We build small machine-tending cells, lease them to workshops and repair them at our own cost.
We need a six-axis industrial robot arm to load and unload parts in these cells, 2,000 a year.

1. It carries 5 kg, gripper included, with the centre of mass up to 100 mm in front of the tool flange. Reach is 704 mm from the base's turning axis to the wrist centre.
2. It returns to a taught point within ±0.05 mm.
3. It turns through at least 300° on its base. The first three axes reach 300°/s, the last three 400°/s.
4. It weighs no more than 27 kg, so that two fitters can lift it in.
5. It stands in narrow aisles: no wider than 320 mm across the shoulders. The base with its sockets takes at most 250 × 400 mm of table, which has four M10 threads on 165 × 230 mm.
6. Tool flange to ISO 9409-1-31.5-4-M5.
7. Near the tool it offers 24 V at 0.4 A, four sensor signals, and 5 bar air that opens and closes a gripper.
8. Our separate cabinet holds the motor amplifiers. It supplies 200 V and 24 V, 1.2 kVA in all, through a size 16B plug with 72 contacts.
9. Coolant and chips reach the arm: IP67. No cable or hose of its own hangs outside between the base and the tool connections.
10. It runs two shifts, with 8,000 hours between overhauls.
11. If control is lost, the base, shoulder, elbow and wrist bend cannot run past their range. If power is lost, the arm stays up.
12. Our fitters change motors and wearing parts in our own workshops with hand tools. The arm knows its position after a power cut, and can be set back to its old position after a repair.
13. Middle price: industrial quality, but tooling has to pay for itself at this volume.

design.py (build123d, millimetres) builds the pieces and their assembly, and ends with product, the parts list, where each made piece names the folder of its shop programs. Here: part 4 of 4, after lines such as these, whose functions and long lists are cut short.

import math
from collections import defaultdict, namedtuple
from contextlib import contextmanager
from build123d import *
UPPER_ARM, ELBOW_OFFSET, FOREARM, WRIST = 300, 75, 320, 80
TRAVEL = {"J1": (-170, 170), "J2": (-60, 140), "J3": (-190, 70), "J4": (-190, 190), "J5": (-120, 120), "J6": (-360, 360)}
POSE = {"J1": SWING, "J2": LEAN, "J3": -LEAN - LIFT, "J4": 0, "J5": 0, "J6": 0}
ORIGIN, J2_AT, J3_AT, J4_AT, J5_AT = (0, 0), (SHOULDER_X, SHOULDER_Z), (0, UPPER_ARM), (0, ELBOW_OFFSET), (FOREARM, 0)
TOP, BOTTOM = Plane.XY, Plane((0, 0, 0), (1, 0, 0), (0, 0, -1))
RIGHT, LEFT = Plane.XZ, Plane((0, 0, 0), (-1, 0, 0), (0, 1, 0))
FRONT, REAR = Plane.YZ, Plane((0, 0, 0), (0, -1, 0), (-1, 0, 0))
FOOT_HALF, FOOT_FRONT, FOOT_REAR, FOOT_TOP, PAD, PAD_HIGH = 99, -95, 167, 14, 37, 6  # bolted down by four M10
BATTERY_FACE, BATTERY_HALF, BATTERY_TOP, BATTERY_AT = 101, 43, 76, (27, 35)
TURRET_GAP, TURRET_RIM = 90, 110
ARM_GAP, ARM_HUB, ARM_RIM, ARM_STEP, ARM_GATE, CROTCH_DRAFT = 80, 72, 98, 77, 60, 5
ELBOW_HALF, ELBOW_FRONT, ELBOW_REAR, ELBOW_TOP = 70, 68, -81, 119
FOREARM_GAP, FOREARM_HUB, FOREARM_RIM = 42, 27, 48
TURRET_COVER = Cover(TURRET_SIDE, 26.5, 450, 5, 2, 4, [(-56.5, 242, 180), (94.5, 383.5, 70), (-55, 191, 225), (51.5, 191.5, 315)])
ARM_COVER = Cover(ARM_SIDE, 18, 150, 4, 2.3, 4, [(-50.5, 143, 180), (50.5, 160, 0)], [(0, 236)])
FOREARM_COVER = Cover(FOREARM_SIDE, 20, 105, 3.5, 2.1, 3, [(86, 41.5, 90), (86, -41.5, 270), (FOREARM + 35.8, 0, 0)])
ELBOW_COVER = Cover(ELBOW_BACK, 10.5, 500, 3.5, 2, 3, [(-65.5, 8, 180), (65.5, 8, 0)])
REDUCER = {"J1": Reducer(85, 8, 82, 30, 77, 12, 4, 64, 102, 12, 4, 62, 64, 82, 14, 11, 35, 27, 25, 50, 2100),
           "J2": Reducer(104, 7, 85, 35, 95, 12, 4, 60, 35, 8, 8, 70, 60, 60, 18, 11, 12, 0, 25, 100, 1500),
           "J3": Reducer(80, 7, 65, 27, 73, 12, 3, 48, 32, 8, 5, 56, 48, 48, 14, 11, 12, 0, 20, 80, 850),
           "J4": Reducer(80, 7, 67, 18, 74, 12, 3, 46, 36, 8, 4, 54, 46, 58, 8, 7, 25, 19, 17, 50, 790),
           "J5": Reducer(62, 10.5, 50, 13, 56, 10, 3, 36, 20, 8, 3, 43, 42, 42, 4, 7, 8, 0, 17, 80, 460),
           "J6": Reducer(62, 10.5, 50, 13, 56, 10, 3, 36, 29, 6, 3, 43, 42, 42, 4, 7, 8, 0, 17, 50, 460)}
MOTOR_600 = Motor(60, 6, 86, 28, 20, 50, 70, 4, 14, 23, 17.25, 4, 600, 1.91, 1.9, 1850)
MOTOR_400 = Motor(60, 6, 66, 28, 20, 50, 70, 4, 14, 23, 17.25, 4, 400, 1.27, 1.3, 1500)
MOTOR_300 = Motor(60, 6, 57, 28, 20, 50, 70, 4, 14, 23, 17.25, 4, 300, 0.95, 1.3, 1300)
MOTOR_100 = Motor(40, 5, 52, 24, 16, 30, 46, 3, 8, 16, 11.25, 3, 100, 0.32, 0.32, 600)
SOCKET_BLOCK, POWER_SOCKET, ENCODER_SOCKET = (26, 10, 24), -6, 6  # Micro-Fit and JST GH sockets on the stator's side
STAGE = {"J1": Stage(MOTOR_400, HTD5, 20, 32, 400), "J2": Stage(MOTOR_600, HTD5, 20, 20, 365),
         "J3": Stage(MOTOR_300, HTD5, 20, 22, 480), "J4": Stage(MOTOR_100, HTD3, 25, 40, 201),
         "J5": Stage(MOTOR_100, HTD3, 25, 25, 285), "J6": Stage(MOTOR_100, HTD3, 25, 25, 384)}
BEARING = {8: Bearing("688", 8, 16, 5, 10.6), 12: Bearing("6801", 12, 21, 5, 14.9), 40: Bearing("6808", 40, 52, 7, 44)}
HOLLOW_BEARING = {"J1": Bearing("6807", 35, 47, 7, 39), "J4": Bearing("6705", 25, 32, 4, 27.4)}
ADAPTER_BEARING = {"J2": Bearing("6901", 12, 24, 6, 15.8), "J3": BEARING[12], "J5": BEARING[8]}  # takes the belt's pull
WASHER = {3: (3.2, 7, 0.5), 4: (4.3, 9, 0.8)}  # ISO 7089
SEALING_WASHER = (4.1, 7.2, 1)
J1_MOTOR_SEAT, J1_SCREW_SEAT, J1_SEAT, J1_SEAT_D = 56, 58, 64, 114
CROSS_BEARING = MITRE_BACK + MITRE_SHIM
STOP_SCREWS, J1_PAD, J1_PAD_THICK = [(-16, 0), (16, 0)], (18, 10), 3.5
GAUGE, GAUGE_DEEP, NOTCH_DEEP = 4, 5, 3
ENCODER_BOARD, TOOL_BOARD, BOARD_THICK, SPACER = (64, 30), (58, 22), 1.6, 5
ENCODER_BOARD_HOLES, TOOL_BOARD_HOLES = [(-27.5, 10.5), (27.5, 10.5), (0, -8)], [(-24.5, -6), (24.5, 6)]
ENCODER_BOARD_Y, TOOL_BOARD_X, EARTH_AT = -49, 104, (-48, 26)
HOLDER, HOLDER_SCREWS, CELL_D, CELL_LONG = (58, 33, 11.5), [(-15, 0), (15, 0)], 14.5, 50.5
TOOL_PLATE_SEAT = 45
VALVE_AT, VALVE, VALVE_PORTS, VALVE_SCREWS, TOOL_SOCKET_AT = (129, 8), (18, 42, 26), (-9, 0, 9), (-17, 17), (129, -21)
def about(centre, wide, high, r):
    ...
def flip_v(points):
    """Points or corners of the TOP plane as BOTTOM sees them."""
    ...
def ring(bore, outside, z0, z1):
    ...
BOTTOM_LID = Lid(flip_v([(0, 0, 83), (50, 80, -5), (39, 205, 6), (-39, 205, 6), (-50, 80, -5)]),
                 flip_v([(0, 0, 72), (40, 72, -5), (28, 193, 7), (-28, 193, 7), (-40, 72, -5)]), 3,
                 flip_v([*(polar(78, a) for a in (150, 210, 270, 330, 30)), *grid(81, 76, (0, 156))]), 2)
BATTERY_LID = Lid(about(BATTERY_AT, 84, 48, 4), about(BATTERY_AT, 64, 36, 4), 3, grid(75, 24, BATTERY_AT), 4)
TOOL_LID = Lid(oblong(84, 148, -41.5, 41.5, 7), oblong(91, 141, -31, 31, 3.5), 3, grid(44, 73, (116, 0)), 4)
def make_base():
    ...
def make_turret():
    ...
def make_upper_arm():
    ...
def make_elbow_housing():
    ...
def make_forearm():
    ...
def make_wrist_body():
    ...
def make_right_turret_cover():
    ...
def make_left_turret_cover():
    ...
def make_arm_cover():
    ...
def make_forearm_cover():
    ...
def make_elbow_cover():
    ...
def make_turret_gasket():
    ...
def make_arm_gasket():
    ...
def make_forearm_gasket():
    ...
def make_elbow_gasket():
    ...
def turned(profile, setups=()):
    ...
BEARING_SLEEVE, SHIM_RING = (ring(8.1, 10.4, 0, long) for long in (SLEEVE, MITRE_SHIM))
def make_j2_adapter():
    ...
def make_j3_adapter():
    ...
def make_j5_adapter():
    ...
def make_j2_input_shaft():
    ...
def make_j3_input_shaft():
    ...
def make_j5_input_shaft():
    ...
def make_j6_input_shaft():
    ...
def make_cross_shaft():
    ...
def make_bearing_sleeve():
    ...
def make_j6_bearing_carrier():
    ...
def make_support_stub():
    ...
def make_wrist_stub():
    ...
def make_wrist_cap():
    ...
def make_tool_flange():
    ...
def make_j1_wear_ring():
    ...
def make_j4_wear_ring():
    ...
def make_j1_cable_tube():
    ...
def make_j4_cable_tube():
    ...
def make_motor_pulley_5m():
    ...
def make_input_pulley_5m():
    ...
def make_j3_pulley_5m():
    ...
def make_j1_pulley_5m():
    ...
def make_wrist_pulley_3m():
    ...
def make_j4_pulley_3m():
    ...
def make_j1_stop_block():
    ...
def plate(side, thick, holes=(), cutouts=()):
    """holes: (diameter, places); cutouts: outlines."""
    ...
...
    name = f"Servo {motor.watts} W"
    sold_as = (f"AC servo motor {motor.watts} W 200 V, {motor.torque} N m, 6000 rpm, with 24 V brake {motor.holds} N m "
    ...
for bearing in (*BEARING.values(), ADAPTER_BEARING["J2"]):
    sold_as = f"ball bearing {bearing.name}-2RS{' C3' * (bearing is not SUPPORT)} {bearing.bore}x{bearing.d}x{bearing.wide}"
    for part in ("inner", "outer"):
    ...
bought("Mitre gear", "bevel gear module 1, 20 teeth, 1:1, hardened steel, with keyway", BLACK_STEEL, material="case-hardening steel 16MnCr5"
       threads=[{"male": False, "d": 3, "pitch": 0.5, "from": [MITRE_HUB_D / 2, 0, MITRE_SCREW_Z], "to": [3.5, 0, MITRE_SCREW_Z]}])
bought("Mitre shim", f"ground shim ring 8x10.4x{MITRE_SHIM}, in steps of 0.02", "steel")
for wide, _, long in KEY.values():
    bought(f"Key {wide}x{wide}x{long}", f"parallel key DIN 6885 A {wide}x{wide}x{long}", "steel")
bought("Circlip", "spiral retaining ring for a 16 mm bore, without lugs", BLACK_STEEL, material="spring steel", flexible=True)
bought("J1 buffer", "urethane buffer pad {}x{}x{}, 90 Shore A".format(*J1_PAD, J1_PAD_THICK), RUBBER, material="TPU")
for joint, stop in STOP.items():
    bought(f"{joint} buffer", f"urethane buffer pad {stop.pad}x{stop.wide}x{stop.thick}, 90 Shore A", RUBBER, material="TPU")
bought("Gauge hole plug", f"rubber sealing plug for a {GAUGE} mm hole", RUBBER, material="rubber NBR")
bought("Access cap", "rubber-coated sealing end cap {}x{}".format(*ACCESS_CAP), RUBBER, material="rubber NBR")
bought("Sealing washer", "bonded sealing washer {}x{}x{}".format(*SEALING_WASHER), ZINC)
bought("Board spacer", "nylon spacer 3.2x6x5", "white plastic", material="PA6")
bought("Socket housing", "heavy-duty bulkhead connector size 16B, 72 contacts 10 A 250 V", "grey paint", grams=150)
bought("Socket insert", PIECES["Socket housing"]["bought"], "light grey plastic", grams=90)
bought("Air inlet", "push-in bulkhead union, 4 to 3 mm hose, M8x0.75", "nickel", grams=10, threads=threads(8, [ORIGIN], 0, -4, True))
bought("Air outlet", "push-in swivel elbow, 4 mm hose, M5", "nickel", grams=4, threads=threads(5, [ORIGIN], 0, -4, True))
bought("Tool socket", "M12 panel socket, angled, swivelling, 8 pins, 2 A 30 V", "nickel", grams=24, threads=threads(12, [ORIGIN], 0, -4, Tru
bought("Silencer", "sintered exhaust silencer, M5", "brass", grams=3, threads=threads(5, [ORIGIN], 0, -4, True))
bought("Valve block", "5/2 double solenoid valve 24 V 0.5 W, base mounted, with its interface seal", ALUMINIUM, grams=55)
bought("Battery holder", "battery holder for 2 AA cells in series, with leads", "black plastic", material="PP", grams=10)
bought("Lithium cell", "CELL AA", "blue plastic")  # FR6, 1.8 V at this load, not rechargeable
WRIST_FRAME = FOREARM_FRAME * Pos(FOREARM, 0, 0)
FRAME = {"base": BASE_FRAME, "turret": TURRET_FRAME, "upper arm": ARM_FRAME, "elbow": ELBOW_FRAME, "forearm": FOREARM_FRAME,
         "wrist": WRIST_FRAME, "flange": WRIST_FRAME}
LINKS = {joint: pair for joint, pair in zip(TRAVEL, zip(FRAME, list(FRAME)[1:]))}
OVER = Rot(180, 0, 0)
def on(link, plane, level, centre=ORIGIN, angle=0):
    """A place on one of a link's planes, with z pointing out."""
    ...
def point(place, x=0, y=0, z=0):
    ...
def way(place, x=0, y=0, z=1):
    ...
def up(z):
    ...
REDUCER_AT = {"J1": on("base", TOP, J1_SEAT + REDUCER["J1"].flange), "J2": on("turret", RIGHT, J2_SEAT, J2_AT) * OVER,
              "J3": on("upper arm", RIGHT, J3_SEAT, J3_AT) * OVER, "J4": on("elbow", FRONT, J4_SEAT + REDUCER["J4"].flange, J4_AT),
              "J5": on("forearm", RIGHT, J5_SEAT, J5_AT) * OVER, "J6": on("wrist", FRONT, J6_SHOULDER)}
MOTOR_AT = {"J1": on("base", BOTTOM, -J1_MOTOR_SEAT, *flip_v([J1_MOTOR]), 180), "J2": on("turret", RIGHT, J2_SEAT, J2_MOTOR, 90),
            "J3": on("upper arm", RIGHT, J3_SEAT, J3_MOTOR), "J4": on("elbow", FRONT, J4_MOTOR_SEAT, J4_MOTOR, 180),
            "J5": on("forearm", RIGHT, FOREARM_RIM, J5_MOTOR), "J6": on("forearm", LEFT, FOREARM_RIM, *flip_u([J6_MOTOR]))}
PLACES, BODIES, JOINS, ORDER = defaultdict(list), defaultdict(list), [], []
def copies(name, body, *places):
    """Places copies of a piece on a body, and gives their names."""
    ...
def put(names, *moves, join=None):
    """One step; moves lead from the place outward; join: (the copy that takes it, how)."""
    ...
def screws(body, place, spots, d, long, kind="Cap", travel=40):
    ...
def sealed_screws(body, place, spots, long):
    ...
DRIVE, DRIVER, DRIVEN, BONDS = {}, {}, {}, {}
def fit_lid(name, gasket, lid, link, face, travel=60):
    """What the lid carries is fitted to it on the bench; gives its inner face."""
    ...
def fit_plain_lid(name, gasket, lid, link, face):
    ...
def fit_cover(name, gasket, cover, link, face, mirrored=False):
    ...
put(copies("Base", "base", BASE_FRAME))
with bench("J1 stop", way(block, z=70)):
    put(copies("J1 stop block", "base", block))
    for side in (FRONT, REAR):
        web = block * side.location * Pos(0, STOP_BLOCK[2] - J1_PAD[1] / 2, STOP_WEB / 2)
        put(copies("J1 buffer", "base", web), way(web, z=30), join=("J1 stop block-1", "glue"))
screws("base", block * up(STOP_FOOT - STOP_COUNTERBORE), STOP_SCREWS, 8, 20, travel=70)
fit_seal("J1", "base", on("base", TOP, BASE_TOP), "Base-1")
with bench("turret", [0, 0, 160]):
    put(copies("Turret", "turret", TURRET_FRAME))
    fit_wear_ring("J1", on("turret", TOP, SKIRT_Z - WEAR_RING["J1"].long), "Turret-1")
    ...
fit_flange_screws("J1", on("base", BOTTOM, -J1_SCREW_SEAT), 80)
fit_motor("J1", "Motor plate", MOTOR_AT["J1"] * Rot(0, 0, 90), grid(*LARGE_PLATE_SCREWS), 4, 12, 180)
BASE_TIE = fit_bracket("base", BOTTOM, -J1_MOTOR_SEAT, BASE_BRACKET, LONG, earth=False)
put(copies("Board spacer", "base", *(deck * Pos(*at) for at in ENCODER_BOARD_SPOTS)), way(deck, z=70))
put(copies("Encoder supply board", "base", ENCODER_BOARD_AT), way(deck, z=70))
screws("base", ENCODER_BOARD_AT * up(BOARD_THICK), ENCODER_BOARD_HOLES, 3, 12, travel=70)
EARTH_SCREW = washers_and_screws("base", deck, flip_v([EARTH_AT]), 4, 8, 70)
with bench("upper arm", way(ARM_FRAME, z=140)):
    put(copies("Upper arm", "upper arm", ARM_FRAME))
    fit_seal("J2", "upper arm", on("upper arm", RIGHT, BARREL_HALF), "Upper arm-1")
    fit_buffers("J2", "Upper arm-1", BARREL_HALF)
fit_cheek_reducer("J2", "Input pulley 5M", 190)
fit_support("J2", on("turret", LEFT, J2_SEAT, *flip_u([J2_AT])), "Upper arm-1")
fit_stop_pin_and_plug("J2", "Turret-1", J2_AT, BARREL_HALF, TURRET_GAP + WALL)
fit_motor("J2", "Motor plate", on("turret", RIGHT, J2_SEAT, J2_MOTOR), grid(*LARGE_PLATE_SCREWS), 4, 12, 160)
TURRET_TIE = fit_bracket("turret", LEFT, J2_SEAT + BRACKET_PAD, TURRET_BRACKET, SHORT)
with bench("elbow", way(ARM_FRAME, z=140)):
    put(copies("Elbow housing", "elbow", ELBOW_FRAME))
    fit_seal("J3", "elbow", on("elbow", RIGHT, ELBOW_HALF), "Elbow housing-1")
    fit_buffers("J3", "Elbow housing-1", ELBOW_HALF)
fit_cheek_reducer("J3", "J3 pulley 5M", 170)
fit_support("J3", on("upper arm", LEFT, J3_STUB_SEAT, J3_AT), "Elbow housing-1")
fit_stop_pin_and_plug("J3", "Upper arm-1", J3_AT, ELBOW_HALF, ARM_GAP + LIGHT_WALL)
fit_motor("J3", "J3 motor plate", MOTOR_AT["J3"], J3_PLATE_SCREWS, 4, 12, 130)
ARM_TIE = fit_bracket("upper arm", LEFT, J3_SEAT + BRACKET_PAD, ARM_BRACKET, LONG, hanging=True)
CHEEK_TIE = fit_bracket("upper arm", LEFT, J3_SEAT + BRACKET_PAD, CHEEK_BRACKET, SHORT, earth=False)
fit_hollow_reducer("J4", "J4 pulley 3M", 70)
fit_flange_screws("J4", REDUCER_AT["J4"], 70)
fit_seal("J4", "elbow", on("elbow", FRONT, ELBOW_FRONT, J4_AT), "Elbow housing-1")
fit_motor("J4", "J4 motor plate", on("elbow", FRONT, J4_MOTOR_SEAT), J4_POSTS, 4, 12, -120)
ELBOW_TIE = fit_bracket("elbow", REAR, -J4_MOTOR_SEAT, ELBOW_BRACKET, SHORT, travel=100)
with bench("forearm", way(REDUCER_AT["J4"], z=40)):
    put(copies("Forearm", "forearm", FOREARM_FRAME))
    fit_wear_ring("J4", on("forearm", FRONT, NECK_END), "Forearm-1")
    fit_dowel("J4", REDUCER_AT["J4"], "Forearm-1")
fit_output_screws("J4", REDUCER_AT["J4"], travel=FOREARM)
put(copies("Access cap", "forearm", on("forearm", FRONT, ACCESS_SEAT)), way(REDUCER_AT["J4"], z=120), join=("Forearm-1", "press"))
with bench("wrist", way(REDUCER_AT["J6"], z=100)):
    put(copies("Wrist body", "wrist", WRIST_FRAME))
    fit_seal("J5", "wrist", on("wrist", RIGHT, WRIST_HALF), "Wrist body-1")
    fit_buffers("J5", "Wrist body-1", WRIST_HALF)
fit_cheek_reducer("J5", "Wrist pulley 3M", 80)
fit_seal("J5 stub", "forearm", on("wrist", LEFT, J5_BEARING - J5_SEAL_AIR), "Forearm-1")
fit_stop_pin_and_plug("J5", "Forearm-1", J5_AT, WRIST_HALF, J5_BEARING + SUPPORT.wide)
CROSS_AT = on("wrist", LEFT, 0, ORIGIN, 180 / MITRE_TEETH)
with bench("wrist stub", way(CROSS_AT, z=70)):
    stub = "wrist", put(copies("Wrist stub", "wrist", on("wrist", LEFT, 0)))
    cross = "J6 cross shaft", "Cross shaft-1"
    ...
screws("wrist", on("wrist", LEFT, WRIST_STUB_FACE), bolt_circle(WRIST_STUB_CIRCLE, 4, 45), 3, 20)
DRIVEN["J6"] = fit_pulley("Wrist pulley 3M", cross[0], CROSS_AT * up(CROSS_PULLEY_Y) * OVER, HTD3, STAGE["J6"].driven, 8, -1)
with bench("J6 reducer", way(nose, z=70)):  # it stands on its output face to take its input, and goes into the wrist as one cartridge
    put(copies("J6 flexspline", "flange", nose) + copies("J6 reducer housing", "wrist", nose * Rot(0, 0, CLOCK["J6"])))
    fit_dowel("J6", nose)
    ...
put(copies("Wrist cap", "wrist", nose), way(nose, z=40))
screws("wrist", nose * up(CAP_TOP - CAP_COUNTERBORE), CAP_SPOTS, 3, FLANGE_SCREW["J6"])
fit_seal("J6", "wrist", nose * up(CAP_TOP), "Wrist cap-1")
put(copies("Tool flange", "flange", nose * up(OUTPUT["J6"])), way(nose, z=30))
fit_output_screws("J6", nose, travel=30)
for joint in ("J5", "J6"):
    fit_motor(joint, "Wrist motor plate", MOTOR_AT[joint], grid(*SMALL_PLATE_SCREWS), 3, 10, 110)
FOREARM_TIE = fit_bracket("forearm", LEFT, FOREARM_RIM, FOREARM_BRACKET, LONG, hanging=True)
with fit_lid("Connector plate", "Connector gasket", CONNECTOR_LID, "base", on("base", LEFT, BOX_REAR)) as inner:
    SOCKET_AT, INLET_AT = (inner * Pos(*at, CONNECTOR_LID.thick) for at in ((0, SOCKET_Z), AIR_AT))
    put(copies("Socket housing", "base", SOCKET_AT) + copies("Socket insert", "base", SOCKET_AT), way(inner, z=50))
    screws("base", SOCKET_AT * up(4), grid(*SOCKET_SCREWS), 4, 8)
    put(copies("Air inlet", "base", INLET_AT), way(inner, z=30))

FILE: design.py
with fit_lid("Tool plate", "Tool plate gasket", TOOL_LID, "forearm", on("forearm", BOTTOM, TOOL_PLATE_SEAT)) as inner:
    VALVE_PLACE, TOOL_SOCKET_PLACE = inner * Pos(*VALVE_AT) * OVER, inner * Pos(*TOOL_SOCKET_AT, TOOL_LID.thick)
    TOOL_BOARD_AT = inner * OVER * Pos(TOOL_BOARD_X, 0, SPACER) * Rot(0, 0, 90)
    put(copies("Valve block", "forearm", VALVE_PLACE), way(inner, z=-30))
    screws("forearm", VALVE_PLACE * up(VALVE[2]), [(0, v) for v in VALVE_SCREWS], 3, VALVE[2] + TOOL_LID.thick)
    outlet_b, exhaust, outlet_a = (inner * Pos(*at, TOOL_LID.thick) for at in VALVE_PORT_SPOTS)
    put(copies("Silencer", "forearm", exhaust), way(inner, z=30))
    put(copies("Air outlet", "forearm", outlet_a, outlet_b), way(inner, z=30))
    put(copies("Tool socket", "forearm", TOOL_SOCKET_PLACE), way(inner, z=30))
    put(copies("Board spacer", "forearm", *(inner * Pos(*at) * OVER for at in TOOL_BOARD_SPOTS)), way(inner, z=-40))
    put(copies("Tool board", "forearm", TOOL_BOARD_AT), way(inner, z=-40))
    screws("forearm", TOOL_BOARD_AT * up(BOARD_THICK), TOOL_BOARD_HOLES, 3, 10)

# Covers, once the harness is in. With them off, the J2 to J6 belts are set; the J1 belt is gauged through the
# connector plate's window and set from below. The J1 and J4 belts ring the harness, which is unplugged to change them.
fit_cover("Right turret cover", "Turret gasket", TURRET_COVER, "turret", on("turret", RIGHT, TURRET_RIM))
fit_cover("Left turret cover", "Turret gasket", TURRET_COVER, "turret", on("turret", LEFT, TURRET_RIM), mirrored=True)
fit_cover("Elbow cover", "Elbow gasket", ELBOW_COVER, "elbow", on("elbow", REAR, -ELBOW_REAR))
for side, turn in ((RIGHT, 0), (LEFT, 180)):
    fit_cover("Arm cover", "Arm gasket", ARM_COVER, "upper arm", on("upper arm", side, ARM_RIM))
    sealed_screws("upper arm", on("upper arm", side, ARM_GAP) * OVER, flip_v(ARM_COVER.bosses), 25)
    fit_cover("Forearm cover", "Forearm gasket", FOREARM_COVER, "forearm", on("forearm", side, FOREARM_RIM, ORIGIN, turn))

# Backup cells; their lead is plugged in from below
with fit_lid("Battery lid", "Battery gasket", BATTERY_LID, "base", on("base", FRONT, BATTERY_FACE)) as inner:
    HOLDER_AT = inner * Pos(*BATTERY_AT) * OVER
    put(copies("Battery holder", "base", HOLDER_AT), way(HOLDER_AT, z=30))
    screws("base", HOLDER_AT * up(1.5), HOLDER_SCREWS, 3, 5, kind="Button")
    put(copies("Lithium cell", "base", *(HOLDER_AT * Pos(0, *cell) * Rot(0, turn, 0) * up(-CELL_LONG / 2) for cell, turn in zip(CELLS, (90, -90)))),
        way(HOLDER_AT, z=30), join=("Battery holder-1", "snap"))
fit_plain_lid("Bottom plate", "Bottom gasket", BOTTOM_LID, "base", on("base", BOTTOM, -PAD_HIGH))

# ---------------------------------------------------------------- wiring
# Every rail but the 3.6 V backup comes from the controller cabinet through the base socket. The cabinet holds the six servo amplifiers, the brake
# outputs, and the two-channel stop chain whose contactors cut the amplifiers and drop the brakes.
#   200 V three-phase, one amplifier a motor: J1 2.6 A, J2 3.9 A, J3 2 A, J4 to J6 0.9 A, three times that at peak; Micro-Fit pins 1 to 4
#   24 V, one brake output a motor, 0.3 A: Micro-Fit pins 5 and 6
#   5 V 0.6 A, made on the encoder supply board from 24 V that is fused at 0.5 A: JST GH pins 1 and 2 of each encoder
#   3.6 V backup, two FR6 lithium cells in series, through a resistor and a diode on that board: pin 3
#   These three run in a screened triple, whose screen joins the data pair's at the encoder
#   Position data to each amplifier on a screened pair: pins 4 to 6
#   24 V 0.5 A for the tool, fused at 0.75 A on the tool board, with four sensor inputs; two 24 V outputs for the valve coils
#   Air, 5 bar: from the base inlet to the valve in the forearm, which exhausts through a silencer in the tool plate
PHASE = {600: ("AWG20", 3.9), 400: ("AWG22", 2.6), 300: ("AWG24", 2), 100: ("AWG26", 0.9)}
DATA_PAIR = [("SD+", "4", "blue"), ("SD-", "5", "violet"), ("SCREEN", "6", "screen")]
ENCODER_SUPPLY = [("+5V", "1", "red"), ("GND", "2", "black"), ("VBAT", "3", "orange")]
PAIR = {"kind": "2x0.13 screened twisted pair, thin-wall PTFE robot cable", "d": 1.7}
TRIPLE = {"kind": "3x0.08 screened twisted triple, thin-wall PTFE robot cable", "d": 1.6}
# No hand reaches the J2 and J3 motors' sockets: each gets its leads on the bench, taped to its encoder, and these are plugged in
# under the left cover. Link, casting, and for power and encoder the plug pair's place, the lead's length from the tape, and its way
LEADS = {"J2": ("turret", "Turret-1", [((-22, 100, 245), 110, [(-35, 45, 214), (-17, 80, 208), (-18, 99, 216)]),
                                       ((-36, 99, 245), 135, [(-35, 45, 222), (-19, 78, 200), (-28, 101, 208)])]),
         "J3": ("upper arm", "Upper arm-1", [((-19, 89, 176), 112, [(-4, 34, 148), (-6, 70, 139), (-13, 89, 148)]),
                                             ((-33, 88, 176), 140, [(5, 30, 149), (-8, 66, 130), (-22, 90, 138)])])}
SENSOR_LINES = [("DI1", "white"), ("DI2", "grey"), ("DI3", "pink"), ("DI4", "violet")]
VALVE_LINES = [("SV1", "orange"), ("SV2", "yellow")]
TOOL_SUPPLY = [("+24V", "brown"), ("GND", "blue")]


def via(link, *spots):
    return [point(FRAME[link], *spot) for spot in spots]


def tie(bracket, bundle):
    name, bar = bracket
    return {"tie": name, "at": point(bar, y=-bundle / 2), "along": way(bar, 1, 0, 0)}


def breakout(link, spot, along):
    return {"at": point(FRAME[link], *spot), "along": way(FRAME[link], *along)}


def wire_end(copy, by, place, z, outward=-1, **more):
    return {"on": copy, "by": by, "at": point(place, z=z), "out": way(place, z=outward), "row": way(place, 1, 0, 0), **more}


ENDS = {"socket": wire_end("Socket housing-1", "heavy-duty 72", SOCKET_AT * up(-16) * Rot(-90, 0, 0), -20, drawn="Socket insert-1", amps=10),
        "earth": {"on": EARTH_SCREW, "by": "ring M4", "at": [*EARTH_AT, J1_MOTOR_SEAT - WASHER[4][2]], "out": [0, -1, 0], "row": [0, 0, -1]},
        "supply in": {"board": "Encoder supply board-1", "ref": "J1"},
        "supply out": {"board": "Encoder supply board-1", "ref": "J3"},
        "tool": {"board": "Tool board-1", "ref": "J1", "fitted_in_place": True},
        "air in": wire_end("Air inlet-1", "fitting", INLET_AT, -10),
        "air out": wire_end("Valve block-1", "fitting", VALVE_PLACE * Pos(*VALVE_INLET), 0, 1), **BONDS}
contacts, HARNESS_STEP = iter(range(1, 73)), "Connector gasket-1"
WIRES = [["PE", f"socket.{next(contacts)}", "earth.1", "AWG18 green-yellow"]]
WIRES += [["PE", f"{before}.1", f"{bond}.1", "AWG22 PTFE flex green-yellow"] for before, bond in zip(["earth", *BONDS], BONDS)]
CABLES = [{"kind": "PU hose 3x2", "d": 3, "from": "air in", "to": "air out"}]
MOTOR_LEADS = []
for k, (joint, place) in enumerate(MOTOR_AT.items()):
    motor, power, encoder = STAGE[joint].motor, f"{joint} power", f"{joint} encoder"
    for end, plug, x in ((power, "Micro-Fit 2x3", POWER_SOCKET), (encoder, "JST GH 6", ENCODER_SOCKET)):
        ENDS[end] = wire_end(DRIVE[joint][0], plug, place * Pos(x, (motor.frame + SOCKET_BLOCK[1]) / 2), -motor.stator,
                             keyed="lead length and a numbered sleeve")
    size, amps = PHASE[motor.watts]
    cores = [("U", size, "red", amps), ("V", size, "white", amps), ("W", size, "black", amps), ("PE", size, "green-yellow", 0),
             ("BRAKE+", "AWG26", "yellow", 0.3), ("BRAKE-", "AWG26", "blue", 0.3)]
    phases = [[f"{joint}_{net}", f"socket.{next(contacts)}", f"{power}.{pin}", f"{gauge} PTFE flex {colour}", load]
              for pin, (net, gauge, colour, load) in enumerate(cores, 1)]
    signals = [TRIPLE | {"from": "supply out", "to": encoder,
                         "cores": [[net, str(6 * row + k + 1), pin, colour, 0.1] for row, (net, pin, colour) in enumerate(ENCODER_SUPPLY)]},
               PAIR | {"from": "socket", "to": encoder,
                       "cores": [[f"{joint}_{net}", str(next(contacts)), pin, colour, 0.02] for net, pin, colour in DATA_PAIR]}]
    WIRES += phases
    CABLES += signals
    if joint in LEADS:
        link, housing, routes = LEADS[joint]
        contents = [{"wires": [[net, f"plug.{pin}", *rest] for pin, (net, _, *rest) in enumerate(phases, 1)]},
                    {"cables": [cable | {"from": "plug", "cores": [[net, pin, pin, *rest] for net, _, pin, *rest in cable["cores"]]}
                                for cable in signals]}]
        kinds = [(power, "Micro-Fit 2x3", POWER_SOCKET, 31), (encoder, "DF11 2x3", ENCODER_SOCKET, 36)]
        for (end, plug, x, to_tape), (spot, long, route), content in zip(kinds, routes, contents):
            tape = {"by": "tape", "on": f"Servo {motor.watts} W encoder-1", "along": way(place),
                    "at": point(place, x, motor.frame / 2, -motor.stator - motor.brake - motor.encoder / 2)}
            pair = FRAME[link] * Pos(*spot)
            MOTOR_LEADS.append({"name": f"{end} lead", "after": DRIVER[joint], "holds": {"tape": tape},
                                "runs": [[end, to_tape, "tape", long, *via(link, *route), "plug"]],
                                "ends": {end: ENDS[end], "plug": wire_end(housing, plug, pair, 0, mates=f"Arm.{end}", after=HARNESS_STEP)}, **content})
            ENDS[end] = wire_end(housing, plug, pair, 0, 1, mates=f"{end} lead.plug")
    if joint != "J1":  # only the crimped contacts are drawn through the axes; their housings go on afterwards
        for end in (power, encoder):
            ENDS[end]["fitted_in_place"] = True
WIRES += [[net, f"socket.{next(contacts)}", f"supply in.{pin}", f"AWG24 PTFE {colour}", 0.15]
          for pin, (net, colour) in enumerate((("24V_ENC", "red"), ("GND", "black")), 1)]
WIRES += [[net, f"socket.{next(contacts)}", f"tool.{pin}", f"AWG26 PTFE flex {colour}", 0.5 if pin in (3, 4) else 0.02]
          for pin, (net, colour) in enumerate([*VALVE_LINES, ("24V_IN", "brown"), ("GND", "blue"), *SENSOR_LINES], 1)]

HOLDS = {"rear": breakout("base", (0, 194, 50), (0, 0, 1)), "floor": breakout("base", (0, 130, 16), (0, 1, 0)),
         "base": tie(BASE_TIE, 13), "board": breakout("base", (-34, 0, 18), (0, 1, 0)),
         "turret": tie(TURRET_TIE, 12), "arm": tie(ARM_TIE, 12), "cheek": tie(CHEEK_TIE, 12), "elbow": tie(ELBOW_TIE, 10), "forearm": tie(FOREARM_TIE, 9)}
RUNS = [
    ["socket", 32, "rear", 85, *via("base", (-2, 180, 24)), "floor", 60, "base"],
    ["air in", 85, "floor"],
    ["rear", 140, *via("base", (22, 186, 90), (22, 182, 135), (12, 172, 148)), "J1 power"],
    ["rear", 150, *via("base", (-22, 186, 90), (-24, 184, 135), (-12, 174, 148)), "J1 encoder"],
    ["base", 112, *via("base", (-4, 50, 13), (-24, 32, 14)), "board"],
    ["board", 85, *via("base", (-46, -22, 28), (-50, -5, 46)), "earth"],
    ["board", 75, *via("base", (-20, -28, 18), (-2, -40, 26)), "supply out"],
    ["board", 75, *via("base", (-32, -40, 18)), "supply in"],
    # Through J1, J2, J3 and J4 the fine-stranded wires lie loose and greased, so that each twists by itself and not as part of a thick cable.
    # The ties on both sides are closed with the axis at mid-travel. The screened cables bear 1180 degrees a metre, and take
    # at most 640 between the ties. At J1 and J4, which turn furthest, 145 and 160 mm lie along the axis.
    ["base", 372, *via("base", (0, 30, 13), (0, 2, 28), (0, 0, 100), (0, 0, 160), (0, 20, 178), (2, 55, 190), (4, 92, 205), (2, 114, 222)), "turret"],
    ["turret", 290, *via("turret", (45, 120, 287), (68, 115, 320), (75, 90, 330)), *via("upper arm", (0, 40, 6), (0, 28, 45)), "arm"],
    ["arm", 125, *via("upper arm", (2, 60, 128), (12, 85, 138), (16, 103, 160)), "cheek"],
    ["cheek", 222, *via("upper arm", (16, 106, 236), (10, 106, 266), (2, 98, 292), (0, 75, 300)), *via("elbow", (-6, 45, 2)), "elbow"],
    ["elbow", 310, *via("elbow", (-16, 16, 34), (-30, 30, 50), (-48, 42, 52), (-64, 30, 56), (-56, 8, 66), (-36, 0, 74), (15, 0, 75),
                        (80, 1, 75)), "forearm"],
    # Earth bonds
    ["turret", 75, *via("turret", (10, 114, 218), (28, 110, 202), (48, 106, 210)), "turret earth"],
    ["arm", 70, *via("upper arm", (2, 56, 124), (16, 76, 116), (14, 89, 103)), "upper arm earth"],
    ["elbow", 65, *via("elbow", (-14, 20, 38), (-10, 38, 52), (-2, 56, 44)), "elbow earth"],
    ["forearm", 95, *via("forearm", (138, 16, -4), (134, 36, -18), (121, 48, -18)), "forearm earth"],
    # Branches to the motors, the tool board and the valve
    ["turret", 95, *via("turret", (16, 114, 268), (-4, 106, 278), (-20, 101, 268)), "J2 power"],
    ["turret", 120, *via("turret", (18, 116, 272), (-6, 114, 284), (-32, 102, 266)), "J2 encoder"],
    ["cheek", 85, *via("upper arm", (10, 104, 212), (-6, 96, 216), (-18, 90, 202)), "J3 power"],
    ["cheek", 110, *via("upper arm", (10, 106, 216), (-12, 100, 223), (-31, 90, 204)), "J3 encoder"],
    ["elbow", 140, *via("elbow", (-25, 14, 36), (-55, 12, 22), (-72, 0, -6), (-66, -12, -8)), "J4 power"],
    ["elbow", 150, *via("elbow", (-25, 18, 40), (-60, 14, 24), (-76, -4, -8), (-68, -24, -8)), "J4 encoder"],
    ["forearm", 130, *via("forearm", (139, 10, 16), (160, 20, 35), (200, 28, 32)), "J5 power"],
    ["forearm", 150, *via("forearm", (139, 14, 16), (160, 26, 35), (210, 32, 33)), "J5 encoder"],
    ["forearm", 100, *via("forearm", (139, -6, 16), (148, -26, 32), (166, -28, 30)), "J6 power"],
    ["forearm", 85, *via("forearm", (138, -6, 12), (142, -24, 24), (154, -26, 26)), "J6 encoder"],
    ["forearm", 85, *via("forearm", (138, 12, -6), (126, 16, -18), (102, 6, -20)), "tool"],
    ["forearm", 85, *via("forearm", (139, 2, 10), (137, -12, 18), (130, -21, 4)), "air out"]]

HARNESSES = [
    {"name": "Arm", "after": HARNESS_STEP, "ends": ENDS, "holds": HOLDS, "runs": RUNS, "wires": WIRES, "cables": CABLES},
    *MOTOR_LEADS,
    {"name": "Battery", "after": "@battery lid",
     "ends": {"holder": wire_end("Battery holder-1", "lead", HOLDER_AT * Pos(1.5 - HOLDER[0] / 2, 0) * Rot(0, 0, 90), HOLDER[2], 1),
              "board": {"board": "Encoder supply board-1", "ref": "J2"}},
     "runs": [["holder", 145, *via("base", (62, 8, 24), (48, -12, 18), (54, -42, 20), (32, -56, 22)), "board"]],
     "wires": [["CELLS", "holder.1", "board.1", "AWG26 red", 0.001], ["GND", "holder.2", "board.2", "AWG26 black", 0.001]]},
    {"name": "Valve", "after": "Tool board-1",
     "ends": {"valve": wire_end("Valve block-1", "lead", VALVE_PLACE * up(VALVE[2] - 3) * Rot(0, 90, 0) * Rot(0, 0, 90), -VALVE[0] / 2),
              "board": {"board": "Tool board-1", "ref": "J2"}},
     "runs": [["valve", 17, "board"]],
     "wires": [[net, f"valve.{pin}", f"board.{pin}", f"AWG28 {colour}", 0.02] for pin, (net, colour) in enumerate([*VALVE_LINES, TOOL_SUPPLY[1]], 1)]},
    {"name": "Tool socket", "after": "Tool board-1",
     "ends": {"socket": wire_end("Tool socket-1", "lead", TOOL_SOCKET_PLACE, -9, pitch=1.2), "board": {"board": "Tool board-1", "ref": "J3"}},
     "runs": [["socket", 47, *via("forearm", (120, 17, -22)), "board"]],
     "wires": [[net, f"socket.{pin}", f"board.{pin}", f"AWG26 PTFE {colour}", 0.5 if pin < 3 else 0.02]
               for pin, (net, colour) in enumerate([*TOOL_SUPPLY, *SENSOR_LINES], 1)]}]

# ---------------------------------------------------------------- axes, drives and show
AXIS = {"J1": [0, 0, 1], "J2": [0, 1, 0], "J3": [0, 1, 0], "J4": way(REDUCER_AT["J4"]), "J5": [0, 1, 0], "J6": way(REDUCER_AT["J6"])}
RATING = {"J1": (51, 127, 350), "J2": (87, 200, 350), "J3": (44, 96, 400), "J4": (18, 44, 450), "J5": (15, 29, 450), "J6": (10, 23, 720)}


def hinge(name, fixed, moving, place, axis):
    return {"name": name, "type": "hinge", "on": fixed, "moves": moving, "at": point(place), "axis": axis}


JOINTS, COUPLES, DRIVES = [], [], []
for joint, (fixed, moving) in LINKS.items():
    shaft, rotor = f"{joint} input", f"{joint} rotor"
    centre = REDUCER_AT[joint] if joint in ("J1", "J4", "J6") else FRAME[moving]
    JOINTS.append(hinge(joint, fixed, moving, centre, AXIS[joint]) | {"range": [end - POSE[joint] for end in TRAVEL[joint]]})
    JOINTS.append(hinge(shaft, fixed, shaft, REDUCER_AT[joint], AXIS[joint]))
    COUPLES.append({"follows": shaft, "drive": joint, "ratio": -REDUCER[joint].ratio, "unit": True,
                    "between": [f"{joint} wave generator-1", f"{joint} flexspline-1"]})
    DRIVES.append({"joint": joint, "by": DRIVE[joint], **dict(zip(("rated", "peak", "speed"), RATING[joint])), "brake": True})
    if joint == "J6":
        JOINTS.append(hinge("J6 cross shaft", fixed, "J6 cross shaft", CROSS_AT * up(CROSS_BEARING), AXIS["J5"]))
        COUPLES.append({"follows": "J6 cross shaft", "drive": shaft, "ratio": -1, "between": ["Mitre gear-1", "Mitre gear-2"]})
        DRIVES[-1]["with"] = "J5"
        shaft, fixed = "J6 cross shaft", "forearm"
    JOINTS.append(hinge(rotor, fixed, rotor, MOTOR_AT[joint], AXIS["J5" if joint == "J6" else joint]))
    COUPLES.append({"follows": rotor, "drive": shaft, "between": [DRIVER[joint], DRIVEN[joint]], "belt": f"{joint} belt-1"})

SHOW = [{"move": dict(zip(TRAVEL, angles)), "seconds": seconds} for angles, seconds in [
    ((0, 5, 25, 0, 67, 0), 0.9), ((0, 28, 22, 0, 47, 90), 0.7), ((0, -20, 35, 0, 82, 90), 0.8), ((-175, -20, 35, 0, 82, -90), 1.4),
    ((-175, 10, 0, 90, 60, -180), 1.0), ((-90, -40, 20, -90, -45, 180), 1.2), ((0, 0, 0, 0, 0, 0), 1.1)]]

if __name__ == "__main__":
    def placed(name, piece):
        return [place * piece for place in PLACES[name]]

    assembly = Compound(children=[
        *placed("Base", make_base()),  # Base
        *placed("Turret", make_turret()),  # Turret
        *placed("Upper arm", make_upper_arm()),  # Upper arm
        *placed("Elbow housing", make_elbow_housing()),  # Elbow housing
        *placed("Forearm", make_forearm()),  # Forearm
        *placed("Wrist body", make_wrist_body()),  # Wrist body
        *placed("Right turret cover", make_right_turret_cover()),  # Right turret cover
        *placed("Left turret cover", make_left_turret_cover()),  # Left turret cover
        *placed("Arm cover", make_arm_cover()),  # Arm cover
        *placed("Forearm cover", make_forearm_cover()),  # Forearm cover
        *placed("Elbow cover", make_elbow_cover()),  # Elbow cover
        *placed("Turret gasket", make_turret_gasket()),  # Turret gasket
        *placed("Arm gasket", make_arm_gasket()),  # Arm gasket
        *placed("Forearm gasket", make_forearm_gasket()),  # Forearm gasket
        *placed("Elbow gasket", make_elbow_gasket()),  # Elbow gasket
        *placed("Bottom gasket", make_bottom_gasket()),  # Bottom gasket
        *placed("Connector gasket", make_connector_gasket()),  # Connector gasket
        *placed("Battery gasket", make_battery_gasket()),  # Battery gasket
        *placed("Tool plate gasket", make_tool_plate_gasket()),  # Tool plate gasket
        *placed("J2 adapter", make_j2_adapter()),  # J2 adapter
        *placed("J3 adapter", make_j3_adapter()),  # J3 adapter
        *placed("J5 adapter", make_j5_adapter()),  # J5 adapter
        *placed("J6 bearing carrier", make_j6_bearing_carrier()),  # J6 bearing carrier
        *placed("Motor pulley 5M", make_motor_pulley_5m()),  # Motor pulley 5M
        *placed("Input pulley 5M", make_input_pulley_5m()),  # Input pulley 5M
        *placed("J1 pulley 5M", make_j1_pulley_5m()),  # J1 pulley 5M
        *placed("J3 pulley 5M", make_j3_pulley_5m()),  # J3 pulley 5M
        *placed("Wrist pulley 3M", make_wrist_pulley_3m()),  # Wrist pulley 3M
        *placed("J4 pulley 3M", make_j4_pulley_3m()),  # J4 pulley 3M
        *placed("Motor plate", make_motor_plate()),  # Motor plate
        *placed("J3 motor plate", make_j3_motor_plate()),  # J3 motor plate
        *placed("Wrist motor plate", make_wrist_motor_plate()),  # Wrist motor plate
        *placed("Wrist cap", make_wrist_cap()),  # Wrist cap
        *placed("J2 input shaft", make_j2_input_shaft()),  # J2 input shaft
        *placed("J3 input shaft", make_j3_input_shaft()),  # J3 input shaft
        *placed("J5 input shaft", make_j5_input_shaft()),  # J5 input shaft
        *placed("J6 input shaft", make_j6_input_shaft()),  # J6 input shaft
        *placed("Cross shaft", make_cross_shaft()),  # Cross shaft
        *placed("Bearing sleeve", make_bearing_sleeve()),  # Bearing sleeve
        *placed("Support stub", make_support_stub()),  # Support stub
        *placed("Wrist stub", make_wrist_stub()),  # Wrist stub
        *placed("Tool flange", make_tool_flange()),  # Tool flange
        *placed("J1 stop block", make_j1_stop_block()),  # J1 stop block
        *placed("J1 wear ring", make_j1_wear_ring()),  # J1 wear ring
        *placed("J4 wear ring", make_j4_wear_ring()),  # J4 wear ring
        *placed("J1 cable tube", make_j1_cable_tube()),  # J1 cable tube
        *placed("J4 cable tube", make_j4_cable_tube()),  # J4 cable tube
        *placed("Battery lid", make_battery_lid()),  # Battery lid
        *placed("Tool plate", make_tool_plate()),  # Tool plate
        *placed("J4 motor plate", make_j4_motor_plate()),  # J4 motor plate
        *placed("Bottom plate", make_bottom_plate()),  # Bottom plate
        *placed("Short cable bracket", make_short_cable_bracket()),  # Short cable bracket
        *placed("Long cable bracket", make_long_cable_bracket()),  # Long cable bracket
        *placed("Connector plate", make_connector_plate()),  # Connector plate
        *placed("Encoder supply board", make_encoder_supply_board()),  # Encoder supply board
        *placed("Tool board", make_tool_board()),  # Tool board
        *placed("J1 reducer housing", reducer_housing("J1")),  # J1 reducer housing
        *placed("J1 flexspline", flexspline("J1")),  # J1 flexspline
        *placed("J1 wave generator", wave_generator("J1")),  # J1 wave generator
        *placed("J1 belt", belt_loop("J1")),  # J1 belt
        *placed("J2 reducer housing", reducer_housing("J2")),  # J2 reducer housing
        *placed("J2 flexspline", flexspline("J2")),  # J2 flexspline
        *placed("J2 wave generator", wave_generator("J2")),  # J2 wave generator
        *placed("J2 belt", belt_loop("J2")),  # J2 belt
        *placed("J3 reducer housing", reducer_housing("J3")),  # J3 reducer housing
        *placed("J3 flexspline", flexspline("J3")),  # J3 flexspline
        *placed("J3 wave generator", wave_generator("J3")),  # J3 wave generator
        *placed("J3 belt", belt_loop("J3")),  # J3 belt
        *placed("J4 reducer housing", reducer_housing("J4")),  # J4 reducer housing
        *placed("J4 flexspline", flexspline("J4")),  # J4 flexspline
        *placed("J4 wave generator", wave_generator("J4")),  # J4 wave generator
        *placed("J4 belt", belt_loop("J4")),  # J4 belt
        *placed("J5 reducer housing", reducer_housing("J5")),  # J5 reducer housing
        *placed("J5 flexspline", flexspline("J5")),  # J5 flexspline
        *placed("J5 wave generator", wave_generator("J5")),  # J5 wave generator
        *placed("J5 belt", belt_loop("J5")),  # J5 belt
        *placed("J6 reducer housing", reducer_housing("J6")),  # J6 reducer housing
        *placed("J6 flexspline", flexspline("J6")),  # J6 flexspline
        *placed("J6 wave generator", wave_generator("J6")),  # J6 wave generator
        *placed("J6 belt", belt_loop("J6")),  # J6 belt
        *placed("Lip seal 160x172", lip_seal("J1")),  # Lip seal 160x172
        *placed("Lip seal 85x95", lip_seal("J2")),  # Lip seal 85x95
        *placed("Lip seal 65x75", lip_seal("J3")),  # Lip seal 65x75
        *placed("Lip seal 70x85", lip_seal("J4")),  # Lip seal 70x85
        *placed("Lip seal 50x58", lip_seal("J5")),  # Lip seal 50x58
        *placed("Lip seal 40x50", lip_seal("J5 stub")),  # Lip seal 40x50
        *placed("Lip seal 40x47", lip_seal("J6")),  # Lip seal 40x47
        *placed("Lip seal 45x52", lip_seal("support")),  # Lip seal 45x52
        *placed("Lip seal 12x19", lip_seal("input 12")),  # Lip seal 12x19
        *placed("Lip seal 8x14", lip_seal("input 8")),  # Lip seal 8x14
        *placed("Lip seal 8x16", lip_seal("cross shaft")),  # Lip seal 8x16
        *placed("Servo 600 W stator", motor_stator(MOTOR_600)),  # Servo 600 W stator
        *placed("Servo 600 W rotor", motor_rotor(MOTOR_600)),  # Servo 600 W rotor
        *placed("Servo 600 W brake", motor_brake(MOTOR_600)),  # Servo 600 W brake
        *placed("Servo 600 W encoder", motor_encoder(MOTOR_600)),  # Servo 600 W encoder
        *placed("Servo 400 W stator", motor_stator(MOTOR_400)),  # Servo 400 W stator
        *placed("Servo 400 W rotor", motor_rotor(MOTOR_400)),  # Servo 400 W rotor
        *placed("Servo 400 W brake", motor_brake(MOTOR_400)),  # Servo 400 W brake
        *placed("Servo 400 W encoder", motor_encoder(MOTOR_400)),  # Servo 400 W encoder
        *placed("Servo 300 W stator", motor_stator(MOTOR_300)),  # Servo 300 W stator
        *placed("Servo 300 W rotor", motor_rotor(MOTOR_300)),  # Servo 300 W rotor
        *placed("Servo 300 W brake", motor_brake(MOTOR_300)),  # Servo 300 W brake
        *placed("Servo 300 W encoder", motor_encoder(MOTOR_300)),  # Servo 300 W encoder
        *placed("Servo 100 W stator", motor_stator(MOTOR_100)),  # Servo 100 W stator
        *placed("Servo 100 W rotor", motor_rotor(MOTOR_100)),  # Servo 100 W rotor
        *placed("Servo 100 W brake", motor_brake(MOTOR_100)),  # Servo 100 W brake
        *placed("Servo 100 W encoder", motor_encoder(MOTOR_100)),  # Servo 100 W encoder
        *placed("Bearing 688 inner ring", inner_ring(BEARING[8])),  # Bearing 688 inner ring
        *placed("Bearing 688 outer ring", outer_ring(BEARING[8])),  # Bearing 688 outer ring
        *placed("Bearing 6801 inner ring", inner_ring(BEARING[12])),  # Bearing 6801 inner ring
        *placed("Bearing 6801 outer ring", outer_ring(BEARING[12])),  # Bearing 6801 outer ring
        *placed("Bearing 6901 inner ring", inner_ring(ADAPTER_BEARING["J2"])),  # Bearing 6901 inner ring
        *placed("Bearing 6901 outer ring", outer_ring(ADAPTER_BEARING["J2"])),  # Bearing 6901 outer ring
        *placed("Bearing 6808 inner ring", inner_ring(BEARING[40])),  # Bearing 6808 inner ring
        *placed("Bearing 6808 outer ring", outer_ring(BEARING[40])),  # Bearing 6808 outer ring
        *placed("Bearing 6807 inner ring", inner_ring(HOLLOW_BEARING["J1"])),  # Bearing 6807 inner ring
        *placed("Bearing 6807 outer ring", outer_ring(HOLLOW_BEARING["J1"])),  # Bearing 6807 outer ring
        *placed("Bearing 6705 inner ring", inner_ring(HOLLOW_BEARING["J4"])),  # Bearing 6705 inner ring
        *placed("Bearing 6705 outer ring", outer_ring(HOLLOW_BEARING["J4"])),  # Bearing 6705 outer ring
        *placed("Bearing shim 688", bearing_shim(BEARING[8])),  # Bearing shim 688
        *placed("Bearing shim 6801", bearing_shim(BEARING[12])),  # Bearing shim 6801
        *placed("Wave washer 6808", wave_washer(BEARING[40])),  # Wave washer 6808
        *placed("Mitre gear", make_mitre_gear()),  # Mitre gear
        *placed("Mitre shim", turned(SHIM_RING)),  # Mitre shim
        *placed("Key 2x2x6", parallel_key(8)),  # Key 2x2x6
        *placed("Key 4x4x10", parallel_key(12)),  # Key 4x4x10
        *placed("Key 5x5x10", parallel_key(14)),  # Key 5x5x10
        *placed("Key 3x3x10", parallel_key(35)),  # Key 3x3x10

        *placed("Circlip", make_circlip()),  # Circlip
        *placed("J1 buffer", plate(about(ORIGIN, *J1_PAD, 1), J1_PAD_THICK)),  # J1 buffer
        *placed("J2 buffer", buffer("J2")),  # J2 buffer
        *placed("J3 buffer", buffer("J3")),  # J3 buffer
        *placed("J5 buffer", buffer("J5")),  # J5 buffer
        *placed("Gauge hole plug", dowel(GAUGE, GAUGE_DEEP + 3)),  # Gauge hole plug
        *placed("Access cap", make_access_cap()),  # Access cap
        *placed("Sealing washer", turned(ring(*SEALING_WASHER[:2], 0, SEALING_WASHER[2]))),  # Sealing washer
        *placed("Board spacer", turned(ring(3.2, 6, 0, SPACER))),  # Board spacer
        *placed("Socket housing", make_socket_housing()),  # Socket housing
        *placed("Socket insert", make_socket_insert()),  # Socket insert
        *placed("Air inlet", make_air_inlet()),  # Air inlet
        *placed("Air outlet", make_air_outlet()),  # Air outlet
        *placed("Tool socket", make_tool_socket()),  # Tool socket
        *placed("Silencer", make_silencer()),  # Silencer
        *placed("Valve block", make_valve_block()),  # Valve block
        *placed("Battery holder", make_battery_holder()),  # Battery holder
        *placed("Lithium cell", make_lithium_cell()),  # Lithium cell
        *placed("Dowel pin 6x16", dowel(6, 16)),  # Dowel pin 6x16
        *placed("Washer M4", turned(ring(*WASHER[4][:2], 0, WASHER[4][2]))),  # Washer M4
        *placed("Stop pin 12x45", dowel(12, 45)),  # Stop pin 12x45
        *placed("Dowel pin 8x18", dowel(8, 18)),  # Dowel pin 8x18
        *placed("O ring 72", o_ring("J2")),  # O ring 72
        *placed("Stop pin 16x28", dowel(16, 28)),  # Stop pin 16x28
        *placed("Washer M3", turned(ring(*WASHER[3][:2], 0, WASHER[3][2]))),  # Washer M3
        *placed("O ring 58", o_ring("J3")),  # O ring 58
        *placed("Stop pin 10x30", dowel(10, 30)),  # Stop pin 10x30
        *placed("Dowel pin 4x10", dowel(4, 10)),  # Dowel pin 4x10
        *placed("O ring 45", o_ring("J5")),  # O ring 45
        *placed("Stop pin 6x18", dowel(6, 18)),  # Stop pin 6x18
        *placed("Button screw M3x5, thread lock", button_screw(3, 5)),  # Button screw M3x5, thread lock
        *placed("Button screw M3x6, thread lock", button_screw(3, 6)),  # Button screw M3x6, thread lock
        *placed("Button screw M3x8, thread lock", button_screw(3, 8)),  # Button screw M3x8, thread lock
        *placed("Button screw M4x10, thread lock", button_screw(4, 10)),  # Button screw M4x10, thread lock
        *placed("Cap screw M3x10, thread lock", cap_screw(3, 10)),  # Cap screw M3x10, thread lock
        *placed("Cap screw M3x12, thread lock", cap_screw(3, 12)),  # Cap screw M3x12, thread lock
        *placed("Cap screw M3x16, thread lock", cap_screw(3, 16)),  # Cap screw M3x16, thread lock
        *placed("Cap screw M3x20, thread lock", cap_screw(3, 20)),  # Cap screw M3x20, thread lock
        *placed("Cap screw M3x30, thread lock", cap_screw(3, 30)),  # Cap screw M3x30, thread lock
        *placed("Cap screw M3x6, thread lock", cap_screw(3, 6)),  # Cap screw M3x6, thread lock
        *placed("Cap screw M3x8, thread lock", cap_screw(3, 8)),  # Cap screw M3x8, thread lock
        *placed("Cap screw M4x10, thread lock", cap_screw(4, 10)),  # Cap screw M4x10, thread lock
        *placed("Cap screw M4x12, thread lock", cap_screw(4, 12)),  # Cap screw M4x12, thread lock
        *placed("Cap screw M4x18, thread lock", cap_screw(4, 18)),  # Cap screw M4x18, thread lock
        *placed("Cap screw M4x25, thread lock", cap_screw(4, 25)),  # Cap screw M4x25, thread lock
        *placed("Cap screw M4x8, thread lock", cap_screw(4, 8)),  # Cap screw M4x8, thread lock
        *placed("Cap screw M5x16, thread lock", cap_screw(5, 16)),  # Cap screw M5x16, thread lock
        *placed("Cap screw M8x20, thread lock", cap_screw(8, 20)),  # Cap screw M8x20, thread lock
        *placed("Cover screw M3x10, nylon patch", cap_screw(3, 10)),  # Cover screw M3x10, nylon patch
        *placed("Cover screw M4x12, nylon patch", cap_screw(4, 12)),  # Cover screw M4x12, nylon patch
        *placed("Set screw M3x4, thread lock", set_screw(3, 4)),  # Set screw M3x4, thread lock
        *placed("Set screw M4x4, thread lock", set_screw(4, 4)),  # Set screw M4x4, thread lock
    ])

    product = {
        "name": "Six-axis industrial robot arm, 5 kg payload, 704 mm reach",
        "yearly": 2000,
        "pieces": PIECES,
        "bodies": BODIES,
        "joins": JOINS,
        "joints": JOINTS,
        "couples": COUPLES,
        "drives": DRIVES,
        "tools": [{"on": "Tool flange-1", "at": point(WRIST_FRAME, WRIST), "payload_kg": 5}],
        "harnesses": HARNESSES,
        "order": ORDER,
        "show": SHOW,
        "stands": False,
        "mounted": ["Base-1"],
        "spec": {"grams": 27000, "volts": 200, "watts": 1200, "ip": 67, "mates": [["Tool flange-1", "PCD 31.5"]],
                 "flows": [{"of": "air", "bar": 5, "in": point(INLET_AT, z=10), "out": point(outlet_a, OUTLET_LONG - 2, 0, OUTLET_HIGH)}]},
    }
